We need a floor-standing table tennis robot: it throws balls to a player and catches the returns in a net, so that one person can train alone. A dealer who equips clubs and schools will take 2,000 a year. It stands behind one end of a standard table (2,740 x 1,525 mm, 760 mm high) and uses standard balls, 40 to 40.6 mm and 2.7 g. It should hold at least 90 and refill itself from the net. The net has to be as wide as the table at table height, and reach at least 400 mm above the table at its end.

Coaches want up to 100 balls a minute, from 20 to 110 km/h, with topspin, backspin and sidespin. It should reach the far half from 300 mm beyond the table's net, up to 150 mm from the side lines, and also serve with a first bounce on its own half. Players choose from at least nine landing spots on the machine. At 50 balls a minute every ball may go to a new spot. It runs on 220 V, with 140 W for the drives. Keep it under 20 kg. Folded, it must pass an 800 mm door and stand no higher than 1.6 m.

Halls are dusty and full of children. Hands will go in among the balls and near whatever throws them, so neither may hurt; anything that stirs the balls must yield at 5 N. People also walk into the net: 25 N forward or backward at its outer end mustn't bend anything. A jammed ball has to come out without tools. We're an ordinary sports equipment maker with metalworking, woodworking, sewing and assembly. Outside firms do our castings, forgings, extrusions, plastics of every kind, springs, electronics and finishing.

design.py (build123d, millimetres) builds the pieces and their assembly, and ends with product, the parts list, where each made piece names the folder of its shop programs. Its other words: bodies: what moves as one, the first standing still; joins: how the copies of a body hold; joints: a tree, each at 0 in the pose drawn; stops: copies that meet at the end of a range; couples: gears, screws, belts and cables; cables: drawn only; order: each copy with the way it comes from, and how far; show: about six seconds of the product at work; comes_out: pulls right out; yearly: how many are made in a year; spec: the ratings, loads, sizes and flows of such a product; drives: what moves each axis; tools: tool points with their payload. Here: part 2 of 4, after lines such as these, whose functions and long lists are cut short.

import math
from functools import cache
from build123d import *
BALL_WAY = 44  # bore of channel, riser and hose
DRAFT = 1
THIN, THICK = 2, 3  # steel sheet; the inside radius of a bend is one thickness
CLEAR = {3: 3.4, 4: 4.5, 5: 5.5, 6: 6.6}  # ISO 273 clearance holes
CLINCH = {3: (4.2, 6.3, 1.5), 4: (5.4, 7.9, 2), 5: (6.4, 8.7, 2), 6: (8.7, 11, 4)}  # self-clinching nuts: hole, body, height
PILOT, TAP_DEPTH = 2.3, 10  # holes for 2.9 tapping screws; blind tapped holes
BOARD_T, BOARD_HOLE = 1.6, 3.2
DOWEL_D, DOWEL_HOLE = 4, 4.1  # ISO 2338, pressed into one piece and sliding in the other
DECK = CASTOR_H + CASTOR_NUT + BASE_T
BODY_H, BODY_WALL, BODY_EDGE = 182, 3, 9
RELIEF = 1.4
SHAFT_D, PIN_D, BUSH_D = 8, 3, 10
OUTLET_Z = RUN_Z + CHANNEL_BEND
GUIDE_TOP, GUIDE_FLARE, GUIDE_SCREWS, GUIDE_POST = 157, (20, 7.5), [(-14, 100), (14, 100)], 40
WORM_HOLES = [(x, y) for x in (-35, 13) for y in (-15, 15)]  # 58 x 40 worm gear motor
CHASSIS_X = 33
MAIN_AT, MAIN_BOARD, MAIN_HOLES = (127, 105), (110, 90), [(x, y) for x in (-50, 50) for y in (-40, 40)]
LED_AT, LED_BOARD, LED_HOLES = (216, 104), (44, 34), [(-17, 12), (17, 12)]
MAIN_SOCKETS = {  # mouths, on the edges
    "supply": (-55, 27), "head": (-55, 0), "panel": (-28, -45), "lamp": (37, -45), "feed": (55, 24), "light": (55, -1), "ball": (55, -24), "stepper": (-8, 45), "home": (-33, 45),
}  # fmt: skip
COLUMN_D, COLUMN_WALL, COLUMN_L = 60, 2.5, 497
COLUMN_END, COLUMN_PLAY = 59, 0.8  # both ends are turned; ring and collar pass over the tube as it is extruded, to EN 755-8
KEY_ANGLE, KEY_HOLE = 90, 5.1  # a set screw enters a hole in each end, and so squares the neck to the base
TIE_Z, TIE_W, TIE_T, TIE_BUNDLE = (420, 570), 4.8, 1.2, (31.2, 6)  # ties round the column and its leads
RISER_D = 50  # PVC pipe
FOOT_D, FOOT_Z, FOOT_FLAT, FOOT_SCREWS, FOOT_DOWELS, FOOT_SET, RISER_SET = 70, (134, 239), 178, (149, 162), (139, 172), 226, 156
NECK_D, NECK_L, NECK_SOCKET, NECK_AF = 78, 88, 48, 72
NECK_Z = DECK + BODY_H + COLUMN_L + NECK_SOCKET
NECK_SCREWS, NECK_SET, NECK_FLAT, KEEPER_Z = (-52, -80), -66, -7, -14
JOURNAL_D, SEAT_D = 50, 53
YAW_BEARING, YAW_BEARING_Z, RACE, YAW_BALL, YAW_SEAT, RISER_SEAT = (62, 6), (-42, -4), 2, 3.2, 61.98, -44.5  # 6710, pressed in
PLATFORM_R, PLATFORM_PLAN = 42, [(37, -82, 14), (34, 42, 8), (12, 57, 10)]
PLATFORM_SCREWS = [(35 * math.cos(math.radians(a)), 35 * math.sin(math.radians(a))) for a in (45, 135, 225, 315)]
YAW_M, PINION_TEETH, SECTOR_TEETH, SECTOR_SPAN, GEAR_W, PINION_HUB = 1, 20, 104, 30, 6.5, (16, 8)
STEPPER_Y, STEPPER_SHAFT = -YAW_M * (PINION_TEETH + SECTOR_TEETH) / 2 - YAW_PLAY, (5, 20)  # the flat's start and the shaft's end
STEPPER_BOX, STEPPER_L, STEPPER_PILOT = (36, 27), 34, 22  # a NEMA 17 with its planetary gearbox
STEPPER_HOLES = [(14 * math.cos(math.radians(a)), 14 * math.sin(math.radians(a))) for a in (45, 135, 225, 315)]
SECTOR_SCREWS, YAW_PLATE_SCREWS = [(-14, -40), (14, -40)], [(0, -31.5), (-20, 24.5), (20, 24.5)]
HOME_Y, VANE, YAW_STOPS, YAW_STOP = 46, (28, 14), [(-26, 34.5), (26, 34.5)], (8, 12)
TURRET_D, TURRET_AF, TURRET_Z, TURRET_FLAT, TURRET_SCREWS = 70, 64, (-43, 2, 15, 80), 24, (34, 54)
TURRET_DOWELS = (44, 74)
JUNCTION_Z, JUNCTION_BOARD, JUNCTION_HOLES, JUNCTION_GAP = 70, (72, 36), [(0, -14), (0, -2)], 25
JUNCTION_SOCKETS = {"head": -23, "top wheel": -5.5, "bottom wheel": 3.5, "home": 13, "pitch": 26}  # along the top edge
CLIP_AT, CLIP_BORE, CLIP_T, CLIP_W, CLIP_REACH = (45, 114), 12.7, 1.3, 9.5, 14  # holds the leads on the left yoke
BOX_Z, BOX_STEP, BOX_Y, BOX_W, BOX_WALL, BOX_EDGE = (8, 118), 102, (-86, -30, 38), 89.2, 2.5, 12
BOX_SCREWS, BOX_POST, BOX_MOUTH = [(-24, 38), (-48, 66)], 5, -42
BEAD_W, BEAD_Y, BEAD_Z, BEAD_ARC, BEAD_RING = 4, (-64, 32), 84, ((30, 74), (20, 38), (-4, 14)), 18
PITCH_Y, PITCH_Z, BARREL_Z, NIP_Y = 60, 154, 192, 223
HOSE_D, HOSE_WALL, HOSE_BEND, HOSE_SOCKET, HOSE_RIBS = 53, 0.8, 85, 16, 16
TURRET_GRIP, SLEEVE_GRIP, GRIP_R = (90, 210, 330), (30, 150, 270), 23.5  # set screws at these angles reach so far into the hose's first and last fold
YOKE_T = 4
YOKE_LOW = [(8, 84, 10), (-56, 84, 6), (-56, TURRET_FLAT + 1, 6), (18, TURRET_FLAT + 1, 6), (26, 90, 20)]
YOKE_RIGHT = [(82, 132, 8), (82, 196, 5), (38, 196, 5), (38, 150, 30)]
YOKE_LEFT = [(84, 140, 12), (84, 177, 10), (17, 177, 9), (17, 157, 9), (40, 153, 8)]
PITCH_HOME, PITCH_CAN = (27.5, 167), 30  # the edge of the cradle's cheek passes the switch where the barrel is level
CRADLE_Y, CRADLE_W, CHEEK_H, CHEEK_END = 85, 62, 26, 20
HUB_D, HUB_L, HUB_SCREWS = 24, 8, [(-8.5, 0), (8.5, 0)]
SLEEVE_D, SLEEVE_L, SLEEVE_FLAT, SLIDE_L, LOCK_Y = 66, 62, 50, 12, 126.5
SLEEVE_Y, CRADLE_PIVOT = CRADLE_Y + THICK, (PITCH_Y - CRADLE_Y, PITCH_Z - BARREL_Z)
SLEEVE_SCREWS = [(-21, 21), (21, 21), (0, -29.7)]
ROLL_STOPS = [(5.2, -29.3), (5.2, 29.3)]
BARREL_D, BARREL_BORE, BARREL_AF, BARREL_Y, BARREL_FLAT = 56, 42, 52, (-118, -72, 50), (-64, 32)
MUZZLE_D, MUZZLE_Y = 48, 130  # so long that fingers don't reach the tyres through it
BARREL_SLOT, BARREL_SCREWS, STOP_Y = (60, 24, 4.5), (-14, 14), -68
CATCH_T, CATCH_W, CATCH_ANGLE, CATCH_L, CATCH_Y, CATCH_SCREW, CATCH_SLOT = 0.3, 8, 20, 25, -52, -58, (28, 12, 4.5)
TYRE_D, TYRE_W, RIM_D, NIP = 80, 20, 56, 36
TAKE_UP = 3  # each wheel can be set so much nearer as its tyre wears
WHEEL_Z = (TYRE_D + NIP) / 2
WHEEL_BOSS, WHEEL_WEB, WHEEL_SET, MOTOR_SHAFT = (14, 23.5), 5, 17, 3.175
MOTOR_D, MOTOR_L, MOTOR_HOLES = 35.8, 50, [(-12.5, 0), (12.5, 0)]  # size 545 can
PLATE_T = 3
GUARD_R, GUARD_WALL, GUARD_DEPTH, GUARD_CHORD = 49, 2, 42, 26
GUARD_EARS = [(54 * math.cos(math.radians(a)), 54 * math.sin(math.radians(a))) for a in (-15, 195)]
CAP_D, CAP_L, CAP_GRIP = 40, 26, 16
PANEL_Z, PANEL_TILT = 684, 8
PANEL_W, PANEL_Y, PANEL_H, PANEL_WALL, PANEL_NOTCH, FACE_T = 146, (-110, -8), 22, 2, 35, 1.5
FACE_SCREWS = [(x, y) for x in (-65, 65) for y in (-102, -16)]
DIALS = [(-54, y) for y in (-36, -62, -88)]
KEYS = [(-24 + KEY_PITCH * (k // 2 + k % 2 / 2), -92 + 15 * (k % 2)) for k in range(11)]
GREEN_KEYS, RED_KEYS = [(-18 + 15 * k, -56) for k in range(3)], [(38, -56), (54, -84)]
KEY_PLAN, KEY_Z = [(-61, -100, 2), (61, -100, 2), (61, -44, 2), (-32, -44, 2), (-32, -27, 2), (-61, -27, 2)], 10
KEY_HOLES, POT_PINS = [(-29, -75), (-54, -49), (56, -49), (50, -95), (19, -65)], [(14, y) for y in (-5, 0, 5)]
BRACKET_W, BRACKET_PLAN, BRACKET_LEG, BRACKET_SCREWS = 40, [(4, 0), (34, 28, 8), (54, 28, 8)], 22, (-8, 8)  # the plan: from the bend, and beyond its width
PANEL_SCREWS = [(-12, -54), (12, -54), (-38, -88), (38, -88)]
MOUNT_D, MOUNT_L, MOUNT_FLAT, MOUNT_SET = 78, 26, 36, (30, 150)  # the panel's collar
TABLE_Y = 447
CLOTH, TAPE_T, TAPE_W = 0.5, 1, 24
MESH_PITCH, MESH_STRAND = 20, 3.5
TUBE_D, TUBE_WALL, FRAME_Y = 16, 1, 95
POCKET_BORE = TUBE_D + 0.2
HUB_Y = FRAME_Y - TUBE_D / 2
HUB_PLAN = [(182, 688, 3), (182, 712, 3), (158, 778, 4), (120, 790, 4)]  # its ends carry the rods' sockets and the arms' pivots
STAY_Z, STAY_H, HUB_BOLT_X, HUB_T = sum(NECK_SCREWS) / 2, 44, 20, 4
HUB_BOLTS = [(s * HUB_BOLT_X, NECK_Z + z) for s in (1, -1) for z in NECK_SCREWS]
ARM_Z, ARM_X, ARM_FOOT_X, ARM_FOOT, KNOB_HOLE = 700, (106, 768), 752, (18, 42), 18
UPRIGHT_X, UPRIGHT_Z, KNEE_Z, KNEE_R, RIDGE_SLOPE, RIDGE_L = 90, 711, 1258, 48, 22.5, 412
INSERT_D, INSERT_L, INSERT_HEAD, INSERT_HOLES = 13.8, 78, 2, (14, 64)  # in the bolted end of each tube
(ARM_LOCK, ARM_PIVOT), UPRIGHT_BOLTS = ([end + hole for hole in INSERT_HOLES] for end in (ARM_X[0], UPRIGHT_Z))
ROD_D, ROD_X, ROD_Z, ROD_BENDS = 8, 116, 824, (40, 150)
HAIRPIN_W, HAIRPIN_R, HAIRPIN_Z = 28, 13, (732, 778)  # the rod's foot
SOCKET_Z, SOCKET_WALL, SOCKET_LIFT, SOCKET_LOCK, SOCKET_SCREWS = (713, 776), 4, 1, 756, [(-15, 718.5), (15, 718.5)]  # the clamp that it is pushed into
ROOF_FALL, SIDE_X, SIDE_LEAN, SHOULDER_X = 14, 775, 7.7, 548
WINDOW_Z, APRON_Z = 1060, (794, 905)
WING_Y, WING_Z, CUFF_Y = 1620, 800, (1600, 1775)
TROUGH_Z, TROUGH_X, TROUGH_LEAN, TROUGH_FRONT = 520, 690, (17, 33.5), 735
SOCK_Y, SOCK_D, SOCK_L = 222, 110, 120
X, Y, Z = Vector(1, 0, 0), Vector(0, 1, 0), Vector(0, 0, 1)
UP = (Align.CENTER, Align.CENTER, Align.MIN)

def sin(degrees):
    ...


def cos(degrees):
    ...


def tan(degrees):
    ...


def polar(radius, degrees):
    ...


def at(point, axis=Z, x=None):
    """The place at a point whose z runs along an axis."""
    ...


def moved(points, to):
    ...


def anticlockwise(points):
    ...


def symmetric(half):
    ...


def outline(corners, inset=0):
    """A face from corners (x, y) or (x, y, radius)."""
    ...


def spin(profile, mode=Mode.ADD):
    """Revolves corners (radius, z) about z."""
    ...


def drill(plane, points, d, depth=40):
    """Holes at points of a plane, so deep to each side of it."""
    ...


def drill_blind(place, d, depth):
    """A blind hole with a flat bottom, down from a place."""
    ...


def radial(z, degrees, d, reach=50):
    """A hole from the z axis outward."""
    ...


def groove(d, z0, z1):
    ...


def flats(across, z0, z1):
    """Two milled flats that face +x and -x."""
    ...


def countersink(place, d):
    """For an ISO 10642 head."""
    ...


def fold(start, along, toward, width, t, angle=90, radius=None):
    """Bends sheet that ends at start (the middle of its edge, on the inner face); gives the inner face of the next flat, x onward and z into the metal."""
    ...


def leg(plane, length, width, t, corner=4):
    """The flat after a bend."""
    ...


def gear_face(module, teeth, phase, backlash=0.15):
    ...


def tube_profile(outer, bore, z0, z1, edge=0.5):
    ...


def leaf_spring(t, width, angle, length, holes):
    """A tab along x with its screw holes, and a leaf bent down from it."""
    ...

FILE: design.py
# ---------------------------------------------------------------- column

def stepped(outside, inside, edge=0.5):
    """Corners of a turned sleeve from its steps (diameter, z0, z1), both from the bottom up, with chamfered mouths."""
    out, bore = ([(d / 2, z) for d, z0, z1 in steps for z in (z0, z1)] for steps in (outside, inside))
    mouth = lambda corner, r, z: [(corner[0] + r * edge, corner[1]), (corner[0], corner[1] + z * edge)]
    return mouth(out[0], -1, 1) + out[1:-1] + mouth(out[-1], -1, -1)[::-1] + mouth(bore[-1], 1, -1) + bore[-2:0:-1] + mouth(bore[0], 1, 1)[::-1]


FOOT = stepped([(FOOT_D, *FOOT_Z)], [(RISER_D + 0.4, FOOT_Z[0], BODY_H), (COLUMN_END + 0.1, BODY_H, FOOT_Z[1])])
COLUMN_STEPS = (FOOT_Z[1] - BODY_H + 1, COLUMN_L - (NECK_L - NECK_SOCKET) - 1)
COLUMN = stepped([(COLUMN_END, 0, COLUMN_STEPS[0]), (COLUMN_D, *COLUMN_STEPS), (COLUMN_END, COLUMN_STEPS[1], COLUMN_L)], [(COLUMN_D - 2 * COLUMN_WALL, 0, COLUMN_L)])
COLUMN_KEYS = (FOOT_SET - BODY_H, COLUMN_L + NECK_SOCKET + NECK_SET)
SET_ANGLES = (225, 315)
RISER_Z = DECK + OUTLET_Z + 1
RISER_L = NECK_Z + TURRET_Z[0] - 1 - RISER_Z


def make_column_foot():
    with BuildPart() as foot:
        spin(FOOT)
        flats(2 * CHASSIS_X, FOOT_Z[0], FOOT_FLAT)
        drill(Plane.YZ, [(0, z) for z in FOOT_SCREWS], 6)
        drill(Plane.YZ, [(0, z) for z in FOOT_DOWELS], DOWEL_D)
        for angle in (*SET_ANGLES, KEY_ANGLE):
            radial(FOOT_SET, angle, 5)
        radial(RISER_SET, 270, 5)
    return foot.part


def pipe(d, wall, length):
    with BuildPart() as tube:
        with BuildSketch():
            Circle(d / 2)
            Circle(d / 2 - wall, mode=Mode.SUBTRACT)
        extrude(amount=length)
    return tube.part


def make_column():
    with BuildPart() as column:
        spin(COLUMN)
        for z in COLUMN_KEYS:
            radial(z, KEY_ANGLE, KEY_HOLE)
    return column.part


def make_riser():
    return pipe(RISER_D, (RISER_D - BALL_WAY) / 2, RISER_L)


# ---------------------------------------------------------------- panel

PANEL = Pos(0, 0, PANEL_Z) * Rot(PANEL_TILT, 0, 0)
BRACKET_BACK = 2 * THICK * tan((90 + PANEL_TILT) / 2)
BRACKET_BEND = -MOUNT_FLAT / cos(PANEL_TILT) - BRACKET_BACK
MOUNT_Z = PANEL_Z - MOUNT_FLAT * tan(PANEL_TILT) - BRACKET_BACK - BRACKET_LEG
MOUNT = tube_profile(MOUNT_D, COLUMN_D + COLUMN_PLAY, 0, MOUNT_L, 1)


def make_panel_collar():
    with BuildPart() as collar:
        spin(MOUNT)
        with Locations((0, -MOUNT_FLAT, 0)):
            Box(MOUNT_D, 10, MOUNT_L, align=(Align.CENTER, Align.MAX, Align.MIN), mode=Mode.SUBTRACT)
        drill(Plane.XZ.offset(MOUNT_FLAT), [(x, BRACKET_LEG / 2) for x in BRACKET_SCREWS], 4, 10)
        for angle in MOUNT_SET:
            radial(MOUNT_L / 2, angle, 5)
    return collar.part


def panel_plan(inset=0):
    with BuildSketch() as plan:
        with Locations((0, sum(PANEL_Y) / 2)):
            RectangleRounded(PANEL_W - 2 * inset, PANEL_Y[1] - PANEL_Y[0] - 2 * inset, 5 - inset)
        with Locations((0, 2)):
            Circle(PANEL_NOTCH + inset, mode=Mode.SUBTRACT)
        fillet(plan.vertices().group_by(Axis.Y)[-1].sort_by_distance((0, 0, 0))[:2], 5 - inset)
    return plan.sketch


@cache
def panel_form(inset):
    with BuildPart() as form:
        loft([Plane.XY.offset(z) * panel_plan(inset + (PANEL_H - z) * tan(DRAFT)) for z in (inset, PANEL_H)], ruled=True)
    return form.part


PANEL_CABLE, PANEL_HOLE, PANEL_SOCKET = (-48, -21), 17, (-12, -66.4)  # the hole passes the lead's plug
PILOT_RELIEF, PILOT_FLOOR = (3.6, 12), 1.2  # the tall bosses are cored from below


def make_panel_case():
    with BuildPart() as case:
        add(panel_form(0))
        add(panel_form(PANEL_WALL), mode=Mode.SUBTRACT)
        for spots, height in ((FACE_SCREWS, PANEL_H), (KEY_HOLES, KEY_Z)):
            with Locations(*[(x, y, PANEL_WALL) for x, y in spots]):
                Cone(3.2, 2.9, height - PANEL_WALL, align=UP)
            with Locations(*[(x, y, PILOT_FLOOR) for x, y in spots]):
                Cone(PILOT / 2 - 0.1, PILOT / 2 + 0.1, height - PILOT_FLOOR, align=UP, mode=Mode.SUBTRACT)
        with Locations(*FACE_SCREWS):
            Cone(PILOT_RELIEF[0] / 2 + 0.1, PILOT_RELIEF[0] / 2 - 0.1, PILOT_RELIEF[1], align=UP, mode=Mode.SUBTRACT)
        drill(Plane.XY, PANEL_SCREWS, CLEAR[4], PANEL_WALL)
        drill(Plane.XY, [PANEL_CABLE], PANEL_HOLE, PANEL_WALL)
    return case.part


def make_panel_face():
    with BuildPart() as face:
        extrude(panel_plan(), FACE_T)
        drill(Plane.XY, FACE_SCREWS, CLEAR[3])
        drill(Plane.XY, DIALS, 7.3)
        drill(Plane.XY, KEYS, 7.2)
        drill(Plane.XY, GREEN_KEYS + RED_KEYS, 9.2)
    return face.part


def make_panel_bracket():
    with BuildPart() as bracket:
        extrude(outline(symmetric([(BRACKET_W / 2 + out, BRACKET_BEND - back, *radius) for back, out, *radius in [(0, 0)] + BRACKET_PLAN])), -THICK)
        down = fold((0, BRACKET_BEND, -THICK), Y, -Z, BRACKET_W, THICK, 90 + PANEL_TILT)
        leg(down, BRACKET_LEG, BRACKET_W, THICK, 6)
        drill(down, [(BRACKET_LEG / 2, y) for y in BRACKET_SCREWS], CLEAR[4], 4)
        drill(Plane.XY, PANEL_SCREWS, CLINCH[4][0], 4)
    return bracket.part


def oblong(size, radius=2):
    return [(i * size[0] / 2, j * size[1] / 2, radius) for i, j in ((-1, -1), (1, -1), (1, 1), (-1, 1))]


PEG_D, PEG_SPAN, PEG_BACK = 3, 10.7, 5.1  # the pegs of a twelve-pole Micro-Fit 3.0 header


def bare_board(corners, holes, pegs=()):
    with BuildPart() as board:
        extrude(outline(corners), BOARD_T)
        drill(Plane.XY, holes, BOARD_HOLE)
        if pegs:
            drill(Plane.XY, pegs, PEG_D)
    return board.part


def make_main_board():
    return bare_board(oblong(MAIN_BOARD), MAIN_HOLES, moved([(PEG_BACK, i * PEG_SPAN / 2) for i in (-1, 1)], MAIN_SOCKETS["head"]))


def make_led_board():
    return bare_board(oblong(LED_BOARD), LED_HOLES)


def make_key_board():
    return bare_board(KEY_PLAN, KEY_HOLES)


def make_junction_board():
    return bare_board(oblong(JUNCTION_BOARD), JUNCTION_HOLES, [(JUNCTION_SOCKETS["head"] + i * PEG_SPAN / 2, JUNCTION_BOARD[1] / 2 - PEG_BACK) for i in (-1, 1)])

# ---------------------------------------------------------------- neck, yaw and pitch

RACE_D = YAW_BEARING[0] - 2 * RACE
NECK = stepped([(NECK_D, -NECK_L, 0)], [(COLUMN_END + 0.1, -NECK_L, -NECK_SOCKET), (RISER_D + 0.4, -NECK_SOCKET, RISER_SEAT), (RACE_D, RISER_SEAT, YAW_BEARING_Z[0]), (YAW_SEAT, YAW_BEARING_Z[0], 0)])
SPACER_Z = (YAW_BEARING_Z[0] + YAW_BEARING[1], YAW_BEARING_Z[1])
BEARING_SPACER = tube_profile(YAW_SEAT - 0.1, RACE_D, *SPACER_Z, 0.3)
SHOULDER_D = JOURNAL_D + 2 * RACE
TURRET = stepped([(JOURNAL_D, *TURRET_Z[:2]), (SHOULDER_D, *TURRET_Z[1:3]), (TURRET_D, *TURRET_Z[2:])], [(BALL_WAY - 1, TURRET_Z[0], TURRET_Z[3] - HOSE_SOCKET), (HOSE_D + 0.1, TURRET_Z[3] - HOSE_SOCKET, TURRET_Z[3])])
KEEPER_GROOVE = (JOURNAL_D - 3, KEEPER_Z - 3, KEEPER_Z + 3)


def make_neck():
    with BuildPart() as neck:
        spin(NECK)
        flats(NECK_AF, -NECK_L, NECK_FLAT)
        drill(Plane.YZ, [(0, z) for z in NECK_SCREWS], 5)
        radial(KEEPER_Z, 0, 5)
        radial(KEEPER_Z, 180, PIN_D)
        for angle in (*SET_ANGLES, KEY_ANGLE):
            radial(NECK_SET, angle, 5)
        for x, y in PLATFORM_SCREWS:
            drill_blind(Pos(x, y, 0), 3, TAP_DEPTH)
    return neck.part


def make_bearing_spacer():
    with BuildPart() as spacer:
        spin(BEARING_SPACER)
        radial(KEEPER_Z, 0, CLEAR[5])
        radial(KEEPER_Z, 180, PIN_D + 0.2)  # a pin keeps the other hole in line with the keeper screw
    return spacer.part


def make_turret():
    with BuildPart() as turret:
        spin(TURRET)
        groove(*KEEPER_GROOVE)
        flats(TURRET_AF, TURRET_FLAT, TURRET_Z[3])
        drill(Plane.YZ, [(0, z) for z in TURRET_SCREWS], 5)
        drill(Plane.YZ, [(0, z) for z in TURRET_DOWELS], DOWEL_D)
        for angle in TURRET_GRIP:
            radial(TURRET_Z[3] - HOSE_SOCKET / 2, angle, 4)
        for _, z in JUNCTION_HOLES:
            radial(JUNCTION_Z + z, 270, 3)
        for x, y in YAW_PLATE_SCREWS:
            drill_blind(at((x, y, TURRET_Z[2]), -Z), 3, TAP_DEPTH)
    return turret.part


def make_platform():
    """The upper bearing stands proud of the neck and centres it; the yaw motor hangs under its rear."""
    with BuildPart() as platform:
        with BuildSketch():
            add(outline(symmetric(PLATFORM_PLAN)))
            Circle(PLATFORM_R)
            Circle(YAW_BEARING[0] / 2 + 0.1, mode=Mode.SUBTRACT)
        extrude(amount=THICK)
        drill(Plane.XY, [(0, STEPPER_Y)], STEPPER_PILOT + 0.2)
        drill(Plane.XY, PLATFORM_SCREWS + moved(STEPPER_HOLES, (0, STEPPER_Y)), CLEAR[3])
        drill(Plane.XY, [(0, HOME_Y)], 8)
        drill(Plane.XY, YAW_STOPS, CLEAR[4])
    return platform.part


SECTOR_WEB, SECTOR_RIM = 3, YAW_M * SECTOR_TEETH / 2 - 4
SECTOR_FAN = [(0, 0), polar(70, 270 - SECTOR_SPAN), polar(70, 270 + SECTOR_SPAN)]


def make_yaw_plate():
    """Under the turret: it carries the sector, and its vane passes the home switch and meets the stops."""
    with BuildPart() as plate:
        with BuildSketch():
            Circle(SECTOR_RIM + 2)
            add(outline(SECTOR_FAN), mode=Mode.INTERSECT)
            Circle(TURRET_D / 2 + 1.5)
            with Locations((0, HOME_Y - VANE[1] / 2)):
                SlotOverall(*VANE, rotation=90)
        extrude(amount=THICK)
        drill(Plane.XY, [(0, 0)], SHOULDER_D + 0.2)
        drill(Plane.XY, YAW_PLATE_SCREWS, CLEAR[3])
        drill(Plane.XY, SECTOR_SCREWS, 3)
    return plate.part


PINION_L, PINION_SET, PINION_BACKLASH = GEAR_W + PINION_HUB[1], GEAR_W + PINION_HUB[1] / 2, 0.1
PINION = stepped([(YAW_M * (PINION_TEETH + 2), 0, GEAR_W), (PINION_HUB[0], GEAR_W, PINION_L)], [(SHAFT_D + 0.02, 0, PINION_L)], 0.4)


def make_yaw_pinion():
    with BuildPart() as pinion:
        extrude(gear_face(YAW_M, PINION_TEETH, 0, PINION_BACKLASH), PINION_L)
        spin(PINION, Mode.INTERSECT)
        radial(PINION_SET, 270, 4)
    return pinion.part


def make_yaw_sector():
    """Hangs under the yaw plate, by its flat face."""
    with BuildPart() as sector:
        with BuildSketch():
            add(gear_face(YAW_M, SECTOR_TEETH, 180 / SECTOR_TEETH, 0.2))
            add(outline(SECTOR_FAN), mode=Mode.INTERSECT)
            Circle(TURRET_D / 2 + 1, mode=Mode.SUBTRACT)
        extrude(amount=GEAR_W)
        spin([(0, SECTOR_WEB), (SECTOR_RIM, SECTOR_WEB), (SECTOR_RIM + 0.1, GEAR_W), (0, GEAR_W)], Mode.SUBTRACT)
        drill(Plane.XY, SECTOR_SCREWS, CLEAR[3])
    return sector.part


def yoke_arm(top):
    with BuildPart() as arm:
        extrude(outline(YOKE_LOW + top), YOKE_T)
        drill(Plane.XY, [(0, z) for z in TURRET_SCREWS], CLEAR[5])
        drill(Plane.XY, [(0, z) for z in TURRET_DOWELS], DOWEL_HOLE)
        drill(Plane.XY, BOX_SCREWS, 3)
    return arm.part


PITCH_MOTOR_HOLES = [(PITCH_Y + y, PITCH_Z - x) for x, y in WORM_HOLES]


def make_right_yoke():
    with BuildPart() as arm:
        add(yoke_arm(YOKE_RIGHT))
        drill(Plane.XY, [(PITCH_Y, PITCH_Z)], 14)
        drill(Plane.XY, PITCH_MOTOR_HOLES, CLEAR[4])
        for spot in PITCH_MOTOR_HOLES:
            countersink(at((*spot, 0), -Z), 4)
    return arm.part


def make_left_yoke():
    with BuildPart() as arm:
        add(yoke_arm(YOKE_LEFT))
        drill(Plane.XY, [(PITCH_Y, PITCH_Z)], BUSH_D)
        drill(Plane.XY, [PITCH_HOME], 8)
        drill(Plane.XY, [CLIP_AT], 4)
    return arm.part


@cache
def box_form(inset):
    """A tall hood behind, and low flanks that run on beside the hose."""
    with BuildPart() as form:
        for y0, y1, top, narrow, corner in ((BOX_Y[0], BOX_Y[1], BOX_Z[1], 0, BOX_EDGE), (BOX_Y[0] + 14, BOX_Y[2] + 20, BOX_STEP, 0.5, BOX_EDGE / 2)):
            with BuildPart():
                with BuildSketch(Plane.XY.offset(BOX_Z[0])):
                    with Locations((0, (y0 + y1) / 2)):
                        RectangleRounded(BOX_W - 2 * (inset + narrow), y1 - y0 - 2 * inset, BOX_EDGE + 4 - inset)
                extrude(amount=top - inset - BOX_Z[0], taper=DRAFT)
                fillet(faces().sort_by(Axis.Z)[-1].edges(), corner - inset)
    return form.part


def before_box():
    """The room before the cover's open front."""
    corners = [(BOX_Y[2], BOX_Z[0]), (BOX_Y[2] - 4, BOX_STEP + 0.5, 16), (BOX_Y[2] - 30, BOX_STEP + 0.5), (BOX_Y[2] - 30, BOX_Z[1]), (80, BOX_Z[1]), (80, BOX_Z[0])]
    with BuildPart() as room:
        extrude(Plane.YZ * outline(corners), BOX_W, both=True)
    return room.part


def aiming_cover_blank():
    with BuildPart() as beads:
        with BuildSketch(Plane.YZ):
            SlotCenterPoint((sum(BEAD_Y) / 2, BEAD_Z), (BEAD_Y[1] - BEAD_W / 2, BEAD_Z), BEAD_W)
            SlotArc(Edge.make_three_point_arc(*BEAD_ARC), BEAD_W)
            with Locations(BOX_SCREWS[1]):
                Circle(BEAD_RING / 2)
                Circle(BEAD_RING / 2 - BEAD_W, mode=Mode.SUBTRACT)
        extrude(amount=BOX_W, both=True)
        add(box_form(-RELIEF), mode=Mode.INTERSECT)
    with BuildPart() as cover:
        add(box_form(0))
        add(beads.part)
        add(box_form(BOX_WALL), mode=Mode.SUBTRACT)
        add(before_box(), mode=Mode.SUBTRACT)
        with BuildSketch(Plane.XY.offset(BOX_STEP - BOX_WALL - 0.5)):  # the mouth for the hose and the leads
            with Locations((0, BOX_MOUTH)):
                RectangleRounded(TURRET_AF + 2 * YOKE_T + 1.5, 100, 14, align=(Align.CENTER, Align.MIN))
        extrude(amount=BOX_Z[1] - BOX_STEP + 4, mode=Mode.SUBTRACT)
    return cover.part


def make_aiming_cover():
    with BuildPart() as cover:
        add(aiming_cover_blank())
        drill(Plane.YZ, BOX_SCREWS, CLEAR[3], BOX_W)
    return cover.part


def hose_form(inset):
    """The corrugated hose as a solid, so far under its outer face: up from the turret's socket and forward to the roll sleeve."""
    rise, reach = BARREL_Z - HOSE_BEND - (TURRET_Z[3] - HOSE_SOCKET), SLEEVE_Y + HOSE_SOCKET
    with BuildLine(Plane.YZ) as path:
        Line((0, 0), (0, rise))
        RadiusArc((0, rise), (HOSE_BEND, rise + HOSE_BEND), HOSE_BEND)
        Line((HOSE_BEND, rise + HOSE_BEND), (reach, rise + HOSE_BEND))
    way, crest, root = path.wire(), HOSE_D / 2 - inset, BALL_WAY / 2 + HOSE_WALL - inset
    pitch, flank_in = (way.length - HOSE_SOCKET) / HOSE_RIBS, inset * 0.7
    fold_rows = ((-0.35, -flank_in, crest), (-0.15, -flank_in, root), (0.15, flank_in, root), (0.35, flank_in, crest))
    rows = [(0, crest)] + [(HOSE_SOCKET / 2 + (k + part) * pitch + shift, radius) for k in range(HOSE_RIBS + 1) for part, shift, radius in fold_rows] + [(way.length, crest)]
    with BuildPart() as form:
        loft([Plane(way @ (s / way.length), x_dir=X, z_dir=way % (s / way.length)) * Face(Wire.make_circle(radius)) for s, radius in rows], ruled=True)
    return form.part


def make_hose():
    with BuildPart() as hose:
        add(hose_form(0))
        add(hose_form(HOSE_WALL), mode=Mode.SUBTRACT)
    return hose.part


def make_cradle():
    """About the barrel's line at its rear face: a ring for the roll sleeve, and two cheeks bent back to the pivots."""
    drop, flat = CRADLE_PIVOT[1], CRADLE_W / 2 - 2 * THICK
    plan = [(flat, drop - CHEEK_H / 2), (flat, -20), (CRADLE_W / 2, -12, 6), (CRADLE_W / 2, SLEEVE_D / 2, 20)]
    with BuildPart() as cradle:
        extrude(Plane.XZ * outline(symmetric(plan)), -THICK)
        for side in (-1, 1):
            leg(fold((side * flat, 0, drop), X * side, -Y, CHEEK_H, THICK), CRADLE_Y - THICK - CHEEK_END, CHEEK_H, THICK, 8)
        drill(Plane.XZ, [(0, 0)], HOSE_D + 0.6, 5)
        drill(Plane.XZ, SLEEVE_SCREWS, CLEAR[3], 5)
        drill(Plane.YZ, [CRADLE_PIVOT], SHAFT_D + 0.3)
        drill(Plane.YZ, moved(HUB_SCREWS, CRADLE_PIVOT), CLEAR[3])
        for side in (-1, 1):
            for y, z in moved(HUB_SCREWS, CRADLE_PIVOT):
                countersink(at((side * CRADLE_W / 2, y, z), X * side), 3)
    return cradle.part


PIVOT_HUB = tube_profile(HUB_D, SHAFT_D + 0.02, 0, HUB_L, 0.4)
PIVOT_L = 19
PIVOT_PIN = [(0, 0), (3.5, 0), (3.99, 0.5), (3.99, PIVOT_L - 2), (6, PIVOT_L - 2), (6, PIVOT_L - 0.5), (5.5, PIVOT_L), (0, PIVOT_L)]


def make_pivot_hub():
    with BuildPart() as hub:
        spin(PIVOT_HUB)
        drill(Plane.XY, HUB_SCREWS, 3)
        radial(HUB_L / 2, 90, 5)
    return hub.part


def make_pivot_pin():
    with BuildPart() as pin:
        spin(PIVOT_PIN)
    return pin.part


# ---------------------------------------------------------------- roll and head; turned pieces have z forward and y down

SLIDE_Z = (HOSE_SOCKET + 2, SLEEVE_L + 1 - SLIDE_L)
ROLL_SLEEVE = stepped([(SLEEVE_D, 0, SLEEVE_L)], [(SEAT_D + 0.04, 0, SLIDE_Z[0] + SLIDE_L), (JOURNAL_D + 0.8, SLIDE_Z[0] + SLIDE_L, SLIDE_Z[1]), (SEAT_D + 0.04, SLIDE_Z[1], SLEEVE_L)])
SLIDE_RING = tube_profile(SEAT_D + 0.1, JOURNAL_D + 0.15, 0, SLIDE_L, 0.3)
BARREL = stepped([(JOURNAL_D, *BARREL_Y[:2]), (BARREL_D, *BARREL_Y[1:]), (MUZZLE_D, BARREL_Y[2], MUZZLE_Y)], [(BARREL_BORE, BARREL_Y[0], MUZZLE_Y)], 1)
LOCK_GROOVE = (JOURNAL_D - 3, LOCK_Y - NIP_Y - 3, LOCK_Y - NIP_Y + 3)
STOP_DEPTH, CATCH_WINDOW = 8, CATCH_Y - 1 + CATCH_SLOT[0] // 2


def make_roll_sleeve():
    with BuildPart() as sleeve:
        spin(ROLL_SLEEVE)
        flats(CRADLE_W, 0, SLEEVE_FLAT)
        for angle in (90, 180):  # the lock, and the keeper that holds the barrel in while it is unlocked
            radial(LOCK_Y - SLEEVE_Y, angle, 5)
        for angle in SLEEVE_GRIP:
            radial(HOSE_SOCKET / 2, angle, 4)
        for x, z in SLEEVE_SCREWS:
            drill_blind(at((x, -z, 0), -Z), 3, TAP_DEPTH)
        for x, y in ROLL_STOPS:
            drill_blind(Pos(x, y, SLEEVE_L), PIN_D, STOP_DEPTH)
    return sleeve.part


def make_slide_ring():
    with BuildPart() as ring:
        spin(SLIDE_RING)
    return ring.part


def make_barrel():
    with BuildPart() as barrel:
        spin(BARREL)
        groove(*LOCK_GROOVE)
        flats(BARREL_AF, *BARREL_FLAT)
        with BuildSketch(Plane.XZ):
            RectangleRounded(BARREL_SLOT[1], BARREL_SLOT[0], BARREL_SLOT[2])
        extrude(amount=BARREL_D, both=True, mode=Mode.SUBTRACT)
        drill(Plane.YZ, [(0, z) for z in BARREL_SCREWS], 4)
        radial(STOP_Y, 180, 4)
        with BuildSketch(Plane.YZ):
            with Locations((0, CATCH_WINDOW)):
                RectangleRounded(CATCH_SLOT[1], CATCH_SLOT[0], CATCH_SLOT[2])
        extrude(amount=BARREL_D, mode=Mode.SUBTRACT)
        radial(CATCH_SCREW, 0, 3)
    return barrel.part


def make_ball_catch():
    """Keeps the waiting balls from rolling into the wheels when the barrel points down."""
    return leaf_spring(CATCH_T, CATCH_W, CATCH_ANGLE, CATCH_L, [CATCH_Y - CATCH_SCREW])


def make_motor_plate():
    """About the wheel's axis; the foot reaches down to the barrel."""
    with BuildPart() as plate:
        with BuildSketch():
            Circle(GUARD_R)
            with Locations(*GUARD_EARS):
                Circle(7)
            with Locations((0, -WHEEL_Z + 9)):
                RectangleRounded(48, 36, 6)
            with Locations(*[(y, TAKE_UP / 2 - WHEEL_Z) for y in BARREL_SCREWS]):
                SlotCenterToCenter(TAKE_UP, CLEAR[4], rotation=90, mode=Mode.SUBTRACT)
        extrude(amount=PLATE_T)
        drill(Plane.XY, [(0, 0)], 13.2)
        drill(Plane.XY, MOTOR_HOLES, CLEAR[3])
        drill(Plane.XY, GUARD_EARS, 3)
    return plate.part


WHEEL_HUB = [(RIM_D / 2 - 3, -TYRE_W / 2), (RIM_D / 2 - 0.5, -TYRE_W / 2), (RIM_D / 2, 0.5 - TYRE_W / 2), (RIM_D / 2, TYRE_W / 2 - 0.5), (RIM_D / 2 - 0.5, TYRE_W / 2), (WHEEL_BOSS[0] / 2, TYRE_W / 2), (WHEEL_BOSS[0] / 2, WHEEL_BOSS[1] - 0.5), (WHEEL_BOSS[0] / 2 - 0.5, WHEEL_BOSS[1]), (1.6, WHEEL_BOSS[1]), (1.6, WHEEL_WEB), (RIM_D / 2 - 3, WHEEL_WEB)]


def make_wheel_hub():
    with BuildPart() as hub:
        spin(WHEEL_HUB)
        drill(Plane.YZ, [(0, WHEEL_SET)], 3, WHEEL_BOSS[0])
    return hub.part


def make_tyre():
    return pipe(TYRE_D, (TYRE_D - RIM_D) / 2, TYRE_W)


GUARD_MOUTH = Plane((0, -GUARD_CHORD, 0), z_dir=(0, cos(DRAFT), -sin(DRAFT)))


@cache
def guard_form(inset):
    with BuildPart() as form:
        top = GUARD_DEPTH - inset
        spin([(0, 0), (GUARD_R - inset, 0), (GUARD_R - inset - top * tan(DRAFT), top, 6 - inset), (0, top)])
    return form.part


def make_wheel_guard():
    """A cup over the wheel, open toward the barrel."""
    with BuildPart() as guard:
        with Locations(*GUARD_EARS):
            Cylinder(7, GUARD_WALL, align=UP)
        add(guard_form(0))
        add(guard_form(GUARD_WALL), mode=Mode.SUBTRACT)
        split(bisect_by=GUARD_MOUTH)
        drill(Plane.XY, GUARD_EARS, CLEAR[3], GUARD_WALL)
    return guard.part


def make_motor_cap():
    """A soft cap over the motor's terminals."""
    bore = MOTOR_D / 2 - 0.15
    with BuildPart() as cap:
        spin([(bore, 0), (CAP_D / 2, 0), (CAP_D / 2 - 0.3, CAP_L, 3), (0, CAP_L), (0, CAP_L - 2), (bore - 0.3, CAP_L - 2, 1)])
        drill(Plane.XY.offset(CAP_L), [(0, -8)], 5, 2.5)
    return cap.part


# ---------------------------------------------------------------- net frame

def make_net_stay():
    """An angle from the neck's flat to the net's hub; its origin is on the column's axis."""
    end, rows = HUB_Y - HUB_T - 2 * THICK, [z - STAY_Z for z in NECK_SCREWS]
    with BuildPart() as stay:
        leg(Plane((NECK_AF / 2, end, 0), x_dir=-Y, z_dir=X), end + 12, STAY_H, THICK, 8)
        leg(fold((NECK_AF / 2, end, 0), Y, -X, STAY_H, THICK), NECK_AF / 2 - THICK - 8, STAY_H, THICK)
        drill(Plane.YZ, [(0, z) for z in rows], CLEAR[5], NECK_AF)
        drill(across(HUB_Y), [(HUB_BOLT_X, z) for z in rows], CLINCH[5][0], 10)
    return stay.part


SOCKET_X = ROD_X + HAIRPIN_W / 2
FRAME_BOLTS, ARM_PIVOTS = symmetric([(UPRIGHT_X, z) for z in UPRIGHT_BOLTS]), symmetric([(ARM_PIVOT, ARM_Z)])
NET_LOCKS = symmetric([(ARM_LOCK, ARM_Z)]) + symmetric([(SOCKET_X, SOCKET_LOCK)])
SOCKET_BOLTS = symmetric(moved(SOCKET_SCREWS, (SOCKET_X, 0)))

def make_net_hub():
    """Its y is the height above the lower arms."""
    down = (0, -ARM_Z)
    with BuildPart() as hub:
        extrude(outline([(x, z - ARM_Z, r) for x, z, r in symmetric(HUB_PLAN)]), HUB_T)
        drill(Plane.XY, moved(HUB_BOLTS + FRAME_BOLTS + ARM_PIVOTS + NET_LOCKS, down), CLEAR[5])
        drill(Plane.XY, moved(SOCKET_BOLTS, down), 4)
    return hub.part


def make_net_arm():
    """Swings up beside the upright once its wing screw is out."""
    with BuildPart() as arm:
        add(pipe(TUBE_D, TUBE_WALL, ARM_X[1] - ARM_X[0]))
        drill(Plane.XZ, [(0, x - ARM_X[0]) for x in (ARM_LOCK, ARM_PIVOT)], CLEAR[5])
        drill(Plane.YZ, [(0, ARM_FOOT_X - ARM_X[0])], CLEAR[5])
    return arm.part


INSERT = [(0, -INSERT_HEAD), (TUBE_D / 2 - 0.5, -INSERT_HEAD), (TUBE_D / 2, 0.5 - INSERT_HEAD), (TUBE_D / 2, 0), (INSERT_D / 2, 0), (INSERT_D / 2, INSERT_L - 0.5), (INSERT_D / 2 - 0.5, INSERT_L), (0, INSERT_L)]


def make_tube_insert():
    """The nut inside a tube's end, glued in up to its head: it draws the tube's wall against the hub."""
    with BuildPart() as insert:
        spin(INSERT)
        drill(Plane.XZ, [(0, z) for z in INSERT_HOLES], 5)
    return insert.part


PLUG_L = 24
ARM_PLUG = [(0, -PLUG_L), (INSERT_D / 2 - 0.5, -PLUG_L), (INSERT_D / 2, 0.5 - PLUG_L), (INSERT_D / 2, 0), (TUBE_D / 2, 0), (TUBE_D / 2, 2.5), (TUBE_D / 2 - 1.5, 4), (0, 4)]


def make_arm_plug():
    """Closes an arm's end and keeps the knob's bolt from crushing the tube."""
    with BuildPart() as plug:
        spin(ARM_PLUG)
        drill(Plane.YZ, [(0, ARM_FOOT_X - ARM_X[1])], CLEAR[5])
    return plug.part


FOOT_KNOB = [(0, 0), (ARM_FOOT[0] / 2 - 2, 0), (ARM_FOOT[0] / 2, 2), (ARM_FOOT[0] / 2, 18), (6, 21), (6, ARM_FOOT[1]), (0, ARM_FOOT[1])]


def make_arm_knob():
    """Screws on under the end of an arm and holds the trough's corner."""
    with BuildPart() as knob:
        spin(FOOT_KNOB)
        drill_blind(Pos(0, 0, ARM_FOOT[1]), 5, KNOB_HOLE)
    return knob.part


def bent(points, radii):
    """The centre line of a rod through corners."""
    points = [Vector(p) for p in points]
    with BuildLine() as path:
        start = points[0]
        for before, corner, after, radius in zip(points, points[1:], points[2:], radii):
            a, b = (corner - before).normalized(), (after - corner).normalized()
            back = radius * tan(a.get_angle(b) / 2)
            Line(start, corner - a * back)
            start = corner + b * back
            TangentArc(corner - a * back, start, tangent=a)
        Line(start, points[-1])
    return path.wire()


RIDGE_WAY = Vector(0, cos(RIDGE_SLOPE), sin(RIDGE_SLOPE))
KNEE = Vector(UPRIGHT_X, FRAME_Y, KNEE_Z)
KNEE_BACK = KNEE_R * tan((90 - RIDGE_SLOPE) / 2)
UPRIGHT_PATH = [Vector(), Z * (KNEE_Z - UPRIGHT_Z), Z * (KNEE_Z - UPRIGHT_Z) + RIDGE_WAY * RIDGE_L]


def make_upright():
    with BuildPart() as upright:
        with BuildSketch():
            Circle(TUBE_D / 2)
            Circle(TUBE_D / 2 - TUBE_WALL, mode=Mode.SUBTRACT)
        sweep(path=bent(UPRIGHT_PATH, [KNEE_R]))
        drill(Plane.XZ, [(0, z - UPRIGHT_Z) for z in UPRIGHT_BOLTS], CLEAR[5])
    return upright.part


# The net's right half is a set of flat facets. Each plane's z points out of the net, except the apron's, which points into it.
def meet(*planes):
    """Where three planes cross."""
    a, b, c = (p.z_dir for p in planes)
    da, db, dc = (p.z_dir.dot(p.origin) for p in planes)
    return (b.cross(c) * da + c.cross(a) * db + a.cross(b) * dc) / a.dot(b.cross(c))


def level(z):
    return Plane.XY.offset(z)


def across(y):
    return Plane.XZ.offset(-y)


def along(x):
    return Plane.YZ.offset(x)


def on_tube(centre, out, x_dir):
    return Plane(Vector(centre) + out * (POCKET_BORE / 2 + CLOTH), x_dir=x_dir, z_dir=out)


BACK = on_tube((0, FRAME_Y, ARM_Z), -Y, X)
CROWN = on_tube((0, FRAME_Y, KNEE_Z), X.cross(RIDGE_WAY), X)
ROOF = on_tube(KNEE, CROWN.z_dir * cos(ROOF_FALL) + X * sin(ROOF_FALL), RIDGE_WAY)
SIDE = Plane((SIDE_X, TABLE_Y, ARM_Z), x_dir=Y, z_dir=(cos(SIDE_LEAN), 0, sin(SIDE_LEAN)))
REAR_WALL = on_tube((0, FRAME_Y, ARM_Z), Vector(0, -cos(TROUGH_LEAN[0]), -sin(TROUGH_LEAN[0])), X)
FRONT_WALL = Plane((0, TABLE_Y - 2, TROUGH_FRONT), x_dir=-X, z_dir=(0, cos(TROUGH_LEAN[1]), -sin(TROUGH_LEAN[1])))
APRON = on_tube((0, FRAME_Y, ARM_Z), Y, -X)
SHELF = Plane((0, 0, ARM_Z - TUBE_D / 2), x_dir=X, z_dir=-Z)
NAPE = meet(BACK, CROWN, ROOF)
PEAK = NAPE + RIDGE_WAY * (RIDGE_L + 6)
CORNER = meet(ROOF, SIDE, across(TABLE_Y))
SHOULDER = meet(BACK, ROOF, along(SHOULDER_X))
ARM_TIP = meet(BACK, SIDE, REAR_WALL)
HIP = ARM_TIP + (CORNER - ARM_TIP) * 0.03
HEEL = meet(SIDE, across(TABLE_Y), level(TROUGH_FRONT))
GUSSET = Plane(ARM_TIP, x_dir=CORNER - ARM_TIP, z_dir=(CORNER - ARM_TIP).cross(SHOULDER - ARM_TIP))
ROD_ELBOW, ROD_END = (meet(ROOF.offset(-ROD_D / 2), GUSSET.offset(-ROD_D / 2), plane) for plane in (across(HUB_Y + ROD_D / 2), SIDE.offset(-ROD_D)))
ROD_START = Vector(ROD_X + HAIRPIN_W, HUB_Y + ROD_D / 2, HAIRPIN_Z[1])
ROD_FOOT = [Vector(x, ROD_START.Y, z) for x, z in ((ROD_START.X, HAIRPIN_Z[0]), (ROD_X, HAIRPIN_Z[0]), (ROD_X, ROD_Z))]
ROD_PATH, ROD_RADII = [p - ROD_START for p in (ROD_START, *ROD_FOOT, ROD_ELBOW, ROD_END)], (HAIRPIN_R, HAIRPIN_R, *ROD_BENDS)
ROD_EYE = ROD_END - (ROD_END - ROD_ELBOW).normalized() * 8


def flipped(point):
    return Vector(-point.X, point.Y, point.Z)


def make_right_rod():
    """Spring steel; the two legs of its foot take the twist."""
    with BuildPart() as rod:
        with BuildSketch():
            Circle(ROD_D / 2)
        sweep(path=bent(ROD_PATH, ROD_RADII))
        drill(Plane(ROD_EYE - ROD_START, z_dir=ROOF.z_dir), [(0, 0)], 4, ROD_D)
    return rod.part


def make_left_rod():
    with BuildPart() as rod:
        add(mirror(make_right_rod(), Plane.YZ, mode=Mode.PRIVATE))
    return rod.part


SOCKET_NUT = (7.95, 4.7)  # ISO 4032 M5, pressed in


def socket_plan(grow, past):
    """Round the rod's foot; y is the height above the socket's lower edge."""
    half, low, top = (HAIRPIN_W + ROD_D) / 2 + 0.2 + grow, HAIRPIN_Z[0] - ROD_D / 2 - 0.1 - grow - SOCKET_Z[0], SOCKET_Z[1] - SOCKET_Z[0] + past
    return outline(symmetric([(half, low, 8 + grow), (half, top)]))


def socket_room(grow):
    with BuildPart() as room:
        extrude(socket_plan(grow, 5), ROD_D + grow, taper=DRAFT)
    return room.part


def make_rod_socket():
    """Only its foot lies on the hub, so that the wing screw draws it down on both legs of the rod."""
    back, foot, lock = ROD_D + SOCKET_WALL, HAIRPIN_Z[0] - ROD_D / 2 - SOCKET_Z[0], (0, SOCKET_LOCK - SOCKET_Z[0])
    with BuildPart() as socket:
        extrude(outline(symmetric([(HAIRPIN_W / 2 + 6.5, 0, 4), (HAIRPIN_W / 2 + 6.5, foot + 4)])), THICK)
        extrude(socket_plan(THICK, 0), back, taper=DRAFT)
        with BuildSketch(Plane.XY.offset(back)):
            with Locations(lock):
                Circle(7.5)
                SlotOverall(HAIRPIN_W + ROD_D, THICK)
        extrude(amount=SOCKET_NUT[1], taper=2)
        add(socket_room(0), mode=Mode.SUBTRACT)
        with Locations((0, foot, 0)):
            Box(2 * HAIRPIN_W, 2 * lock[1], SOCKET_LIFT, align=(Align.CENTER, Align.MIN, Align.MIN), mode=Mode.SUBTRACT)
        with BuildSketch(Plane.XY.offset(back)):
            with Locations(lock):
                RegularPolygon(SOCKET_NUT[0] / 2, 6, major_radius=False)
        extrude(amount=SOCKET_NUT[1], taper=-0.6, mode=Mode.SUBTRACT)
        drill(Plane.XY, [lock], CLEAR[5])
        drill(Plane.XY, moved(SOCKET_SCREWS, (0, -SOCKET_Z[0])), CLEAR[4])
    return socket.part


# ---------------------------------------------------------------- netting and cloth, each flat in its facet's plane

def laid(plane, points):
    return [(v.X, v.Y) for v in (plane.to_local_coords(Vector(p)) for p in points)]


def trimmed(cell, a, b, margin):
    """What lies more than margin to the left of the line from a to b."""
    depth = [((b[0] - a[0]) * (y - a[1]) - (b[1] - a[1]) * (x - a[0])) / math.dist(a, b) - margin for x, y in cell]
    kept = []
    for p, q, dp, dq in zip(cell, cell[1:] + cell[:1], depth, depth[1:] + depth[:1]):
        if dp > 0:
            kept.append(p)
        if (dp > 0) != (dq > 0):
            kept.append(tuple(u + (v - u) * dp / (dp - dq) for u, v in zip(p, q)))
    return kept


def netting(plane, points):
    """A convex panel of hexagonal netting."""
    corners = anticlockwise(laid(plane, points))
    (x0, x1), (y0, y1) = ((min(v), max(v)) for v in zip(*corners))
    row, radius, cells = MESH_PITCH * cos(30), (MESH_PITCH - MESH_STRAND) / 2 / cos(30), []
    for j in range(int((y1 - y0) / row) + 2):
        for i in range(int((x1 - x0) / MESH_PITCH) + 2):
            cell = moved([polar(radius, 30 + 60 * k) for k in range(6)], (x0 + (i - j % 2 / 2) * MESH_PITCH, y0 + j * row))
            for a, b in zip(corners, corners[1:] + corners[:1]):
                cell = trimmed(cell, a, b, MESH_STRAND / 2)
            cell = [p for p, q in zip(cell, cell[1:] + cell[:1]) if math.dist(p, q) > 1]
            if len(cell) > 2 and sum(p[0] * q[1] - p[1] * q[0] for p, q in zip(cell, cell[1:] + cell[:1])) > MESH_PITCH * 3:
                cells.append(Wire.make_polygon(cell))
    return Part([Solid.extrude(Face(Wire.make_polygon(corners), cells), Z * CLOTH)])


def short_of(corner, toward, by):
    return corner + (toward - corner).normalized() * by


def on_back(x, z):
    return meet(BACK, along(x), level(z))


def on_side(y, z):
    return meet(SIDE, across(y), level(z))


def make_back_mesh():
    return netting(BACK, [NAPE, on_back(NAPE.X, 902), on_back(HUB_PLAN[0][0] + TAPE_W + 2, ARM_TIP.Z), ARM_TIP, SHOULDER])


def make_brow_mesh():
    low = on_back(NAPE.X, WINDOW_Z + 2)
    return netting(BACK, [low, NAPE, flipped(NAPE), flipped(low)])


def make_crown_mesh():
    return netting(CROWN, [NAPE, PEAK, flipped(PEAK), flipped(NAPE)])


def make_roof_mesh():
    return netting(ROOF, [NAPE, SHOULDER, short_of(CORNER, SHOULDER, 34), short_of(CORNER, PEAK, 30), PEAK])


def make_gusset_mesh():
    return netting(GUSSET, [ARM_TIP, short_of(CORNER, ARM_TIP, 24), short_of(CORNER, SHOULDER, 34), SHOULDER])


def make_side_mesh():
    return netting(SIDE, [HIP, HEEL, CORNER])


def make_wing_mesh():
    return netting(SIDE, [HEEL, on_side(WING_Y, TROUGH_FRONT), on_side(WING_Y, WING_Z), CORNER])


def cloth(corners, thickness=CLOTH, holes=(), d=0):
    with BuildPart() as piece:
        extrude(outline(corners), thickness)
        if holes:
            drill(Plane.XY, holes, d)
    return piece.part


def band(plane, a, b, start=0, end=0):
    """Corners of a tape to the left of the edge from a to b, so far short of its ends."""
    a, b = short_of(a, b, start), short_of(b, a, end)
    inward = plane.z_dir.cross(b - a).normalized() * TAPE_W
    return laid(plane, [a, b, b + inward, a + inward])


def make_upright_tape():
    x0, x1, top = UPRIGHT_X - TAPE_W / 2 - 2, UPRIGHT_X + TAPE_W / 2 + 2, KNEE_Z + 2
    round_hub = [(x + 2, z + 2) for x, z, _ in HUB_PLAN[:0:-1]] + [(HUB_PLAN[0][0] + by, ARM_TIP.Z) for by in (2, TAPE_W + 12)]
    return cloth(laid(BACK, [on_back(*p) for p in ((x0, round_hub[0][1]), *round_hub, (x1, 900), (x1, top), (x0, top))]), TAPE_T)


def make_cross_tape():
    half = UPRIGHT_X - TAPE_W / 2 - 2
    return cloth([(-half, 0), (half, 0), (half, TAPE_W), (-half, TAPE_W)], TAPE_T)


def make_ridge_tape():
    return cloth(band(ROOF, PEAK, NAPE), TAPE_T)


def make_eaves_tape():
    return cloth(band(ROOF, CORNER, PEAK, -4, TAPE_W + 2), TAPE_T, laid(ROOF, [ROD_EYE]), CLEAR[4])


def make_corner_tape():
    return cloth(laid(SIDE, [on_side(TABLE_Y + s * TAPE_W / 2, z) for s, z in ((-1, TROUGH_FRONT), (1, TROUGH_FRONT), (1, CORNER.Z - 8), (-1, CORNER.Z - 22))]), TAPE_T)


def make_wing_tape():
    return cloth(band(SIDE, on_side(WING_Y, WING_Z), CORNER, WING_Y - CUFF_Y[0] + 3, TAPE_W), TAPE_T)


def make_hem_tape():
    return cloth(band(SIDE, HEEL, on_side(CUFF_Y[0], TROUGH_FRONT), TAPE_W / 2), TAPE_T)


def make_wing_cuff():
    corners = [(CUFF_Y[0], TROUGH_FRONT - 4), (CUFF_Y[1], TROUGH_FRONT - 4), (CUFF_Y[1], WING_Z - 14), (CUFF_Y[0], WING_Z + 10)]
    return cloth(laid(SIDE, [on_side(*c) for c in corners]), TAPE_T)


def make_apron():
    return cloth(laid(APRON, [(s * (UPRIGHT_X + 4), APRON.origin.Y, z) for s, z in ((-1, APRON_Z[0]), (1, APRON_Z[0]), (1, APRON_Z[1]), (-1, APRON_Z[1]))]))


TROUGH_SAG = SHELF.origin.Z - TROUGH_Z
TROUGH_R = (TROUGH_X**2 + TROUGH_SAG**2) / (2 * TROUGH_SAG)
TROUGH_HALF = math.degrees(math.asin(TROUGH_X / TROUGH_R))
SEAM = 5


def trough_wall(plane, top):
    """A wall whose lower edge hangs a seam's width below the floor; top: the right half of its upper edge."""
    spot = lambda x, z: laid(plane, [meet(plane, along(x), level(z))])[0]
    end, low = TROUGH_X + 2 * SEAM, SHELF.origin.Z - CLOTH / 2
    rim = [(end, low), (meet(SIDE, plane, level(low)).X, low)] + top
    with BuildPart() as wall:
        with BuildSketch():
            with BuildLine():
                Polyline([spot(x, z) for x, z in symmetric(rim)])
                ThreePointArc(spot(-end, low), spot(0, TROUGH_Z - SEAM), spot(end, low))
            make_face()
        extrude(amount=CLOTH, dir=Z)
    return wall.part


def make_trough_rear():
    notch = (HUB_PLAN[0][0] + 2, HUB_PLAN[0][1] - 1)
    return trough_wall(REAR_WALL, [(ARM_TIP.X, ARM_TIP.Z), (notch[0], ARM_TIP.Z), notch])


def make_trough_front():
    return trough_wall(FRONT_WALL, [(HEEL.X, TROUGH_FRONT)])


def floor_plan(x_at):
    """The trough's floor between the two walls; x_at gives the place across for an angle from its lowest point."""
    angles = [TROUGH_HALF * k / 8 for k in range(-8, 9)]
    edges = [[(x_at(a), meet(wall, along(0), level(TROUGH_Z + TROUGH_R - (TROUGH_R + CLOTH) * cos(a))).Y) for a in angles] for wall in (REAR_WALL, FRONT_WALL)]
    with BuildSketch() as plan:
        with BuildLine():
            for edge in edges:
                for k in range(0, 16, 2):
                    ThreePointArc(*edge[k : k + 3])
            for k in (0, -1):
                Line(edges[0][k], edges[1][k])
        make_face()
    return plan.sketch


def make_trough_floor():
    """Its origin is under the column's line, at the height of its lowest point."""
    with BuildPart() as floor:
        with BuildSketch(Plane.XZ):
            with BuildLine():
                arcs = [CenterArc((0, TROUGH_R), r, 270 - TROUGH_HALF, 2 * TROUGH_HALF) for r in (TROUGH_R, TROUGH_R + CLOTH)]
                for end in (0, 1):
                    Line(arcs[0] @ end, arcs[1] @ end)
            make_face()
        extrude(amount=TABLE_Y, dir=Y)
        extrude(floor_plan(lambda a: (TROUGH_R + CLOTH + 0.1) * sin(a)), ARM_Z, both=True, mode=Mode.INTERSECT)
        drill(Plane.XY, [(0, SOCK_Y)], SOCK_D + 0.1)
    return floor.part


def make_trough_end():
    corners = [meet(SHELF, wall, edge) for wall, edge in ((REAR_WALL, along(TROUGH_X + CLOTH / 2)), (REAR_WALL, SIDE), (FRONT_WALL, SIDE), (FRONT_WALL, along(TROUGH_X + CLOTH / 2)))]
    inward = (0.2, 0.2, -0.4, -0.4)
    return cloth(laid(SHELF, [c + Y * by for c, by in zip(corners, inward)]), holes=laid(SHELF, [(ARM_FOOT_X, FRAME_Y, 0)]), d=CLEAR[5])


def make_trough_side():
    return cloth(laid(SIDE, [ARM_TIP, meet(SIDE, SHELF, REAR_WALL), meet(SIDE, SHELF, FRONT_WALL), HEEL, HIP]))


def make_sock():
    return pipe(SOCK_D, CLOTH, SOCK_L)


POCKETS_L = {"arm": TROUGH_X - 4 - HUB_PLAN[0][0] - 3, "upright": round(KNEE_Z - KNEE_BACK - APRON_Z[0]) - 1, "ridge": round(RIDGE_L - KNEE_BACK) - 1}


def make_arm_sleeve():
    return pipe(POCKET_BORE + 2 * CLOTH, CLOTH, POCKETS_L["arm"])


def make_upright_sleeve():
    return pipe(POCKET_BORE + 2 * CLOTH, CLOTH, POCKETS_L["upright"])


def make_ridge_sleeve():
    return pipe(POCKET_BORE + 2 * CLOTH, CLOTH, POCKETS_L["ridge"])


# ---------------------------------------------------------------- bought parts

HEADS = {"ISO4762": {3: (5.5, 3, 2.5), 4: (7, 4, 3), 5: (8.5, 5, 4), 6: (10, 6, 5)}, "ISO7380": {3: (5.7, 1.65, 2), 4: (7.6, 2.2, 2.5), 5: (9.5, 2.75, 3), 6: (10.5, 3.3, 4)}}


def hexagon(across_flats, z0, z1, mode=Mode.ADD):
    extrude(level(z0) * outline([polar(across_flats / 2 / cos(30), 60 * k) for k in range(6)]), z1 - z0, mode=mode)


def rod(d, z0, z1, mode=Mode.ADD, x=0, y=0):
    with Locations((x, y, z0)):
        Cylinder(d / 2, z1 - z0, align=UP, mode=mode)


def block(width, length, z0, z1, radius=0, x=0, y=0, mode=Mode.ADD):
    extrude(level(z0) * outline([(x + i * width / 2, y + j * length / 2, radius) for i, j in ((-1, -1), (1, -1), (1, 1), (-1, 1))]), z1 - z0, mode=mode)


@cache
def make_screw(name):
    """A screw by its name in the standard, such as ISO4762 M4x12."""
    kind, size = name.split()
    d, length = (float(v) for v in size.lstrip("M").split("x"))
    shank = [(0, -length), (0.38 * d, -length), (d / 2, 0.12 * d - length)]
    with BuildPart() as screw:
        if kind == "ISO4026":
            spin(shank + [(d / 2, 0), (0, 0)])
            hexagon(d / 2, -d / 2, 0, Mode.SUBTRACT)
        elif kind == "ISO10642":
            spin(shank + [(d / 2, -0.62 * d), (1.12 * d, 0), (0, 0)])
            hexagon(0.64 * d, -0.4 * d, 0, Mode.SUBTRACT)
        elif kind == "TAPPING":
            spin([(0, -length), (0.3, -length), (d / 2, 0.8 * d - length), (d / 2, 0), (2.75, 0), (2.75, 1.4), (1.8, 2.4), (0, 2.4)])
            for width, long in ((3, 0.7), (0.7, 3)):
                block(width, long, 1.2, 3, mode=Mode.SUBTRACT)
        else:
            head, high, key = HEADS[kind][d]
            crown = [(head / 2, 0.9 * high), (0.45 * head, high)] if kind == "ISO4762" else [(head / 2, 0.15 * high), (0.45 * head, 0.4 * high), (0.24 * head, high)]
            spin(shank + [(d / 2, 0), (head / 2, 0)] + crown + [(0, high)])
            hexagon(key, 0.45 * high, high, Mode.SUBTRACT)
    return screw.part


@cache
def make_nut(d, across_flats, high):
    with BuildPart() as nut:
        hexagon(across_flats, 0, high)
        rod(d, 0, high, Mode.SUBTRACT)
    return nut.part


@cache
def make_standoff(length):
    with BuildPart() as standoff:
        hexagon(5.5, 0, length)
        rod(3, -6, 0)
        rod(3, length - min(length - 1, 6), length, Mode.SUBTRACT)
    return standoff.part


def make_guide_post():
    with BuildPart() as post:
        hexagon(5.5, 0, GUIDE_POST)
        for z in (0, GUIDE_POST - TAP_DEPTH):
            rod(3, z, z + TAP_DEPTH, Mode.SUBTRACT)
    return post.part


def turned(profile):
    with BuildPart() as part:
        spin(profile)
    return part.part


def make_pin(length):
    return turned([(0, 0), (1.2, 0), (PIN_D / 2, 0.5), (PIN_D / 2, length - 0.5), (1.2, length), (0, length)])


def make_dowel(d, length):
    return turned([(0, 0), (0.4 * d, 0), (d / 2, 0.1 * d), (d / 2, length - 0.1 * d), (0.4 * d, length), (0, length)])


@cache
def make_clinch_nut(d):
    hole, body, high = CLINCH[d]
    return turned([(d / 2, -0.9), (hole / 2, -0.9), (hole / 2, 0), (body / 2, 0), (body / 2, high), (d / 2, high)])


def make_cable_clip():
    """About its screw, with the loop toward +y."""
    with BuildPart() as clip:
        block(CLIP_W, CLIP_REACH + 6, 0, CLIP_T, y=CLIP_REACH / 2 - 3)
        block(CLIP_W, CLIP_REACH + 4, CLIP_T, 2, y=CLIP_REACH / 2 - 4)
        with Locations(at((0, CLIP_REACH, CLIP_BORE / 2 + CLIP_T - 0.1), X)):
            Cylinder(CLIP_BORE / 2 + CLIP_T - 0.2, CLIP_W)
            Cylinder(CLIP_BORE / 2, CLIP_W, mode=Mode.SUBTRACT)
        rod(CLEAR[4], 0, 2, Mode.SUBTRACT)
    return clip.part


def make_tie(d, bundle):
    """Round a tube and the bundle before it: how far the bundle's middle is, and its radius."""
    spread = math.degrees(math.acos((d / 2 - bundle[1]) / bundle[0]))
    with BuildPart() as tie:
        for grow, mode in ((TIE_T, Mode.ADD), (0, Mode.SUBTRACT)):
            radius = d / 2 + grow
            with BuildSketch():
                Circle(radius)
                add(outline([(0, 0), polar(radius, 90 - spread), (0, radius / cos(spread), bundle[1] + grow), polar(radius, 90 + spread)]))
            extrude(amount=TIE_W, mode=mode)
    return tie.part


def make_plain_bush():
    return turned([(4.04, -4.5), (4.7, -4.5), (5, -3.7), (5, 0), (7.5, 0), (7.5, 1), (4.04, 1)])


def make_thumb_screw(d, length):
    head, high = 4 * d, 2 * d + 1.5
    with BuildPart() as screw:
        spin([(0, -length), (0.38 * d, -length), (d / 2, 0.12 * d - length), (d / 2, 0), (d, 0), (d, high - d + 1), (0, high - d + 1)])
        extrude(level(high - d + 1) * outline([polar(head / 2 - 0.4 * (k % 2), 6 * k) for k in range(60)]), d - 1)
    return screw.part


def make_wing_screw(length):
    """DIN 316, M5."""
    with BuildPart() as screw:
        spin([(0, -length), (2, -length), (2.5, 0.5 - length), (2.5, 0), (5.5, 0), (4.5, 6.5), (0, 6.5)])
        extrude(Plane.XZ * outline(symmetric([(4, 1), (13, 5.5, 4), (13, 13, 4), (6, 13, 2.5), (3, 6)])), 1.4, both=True)
    return screw.part
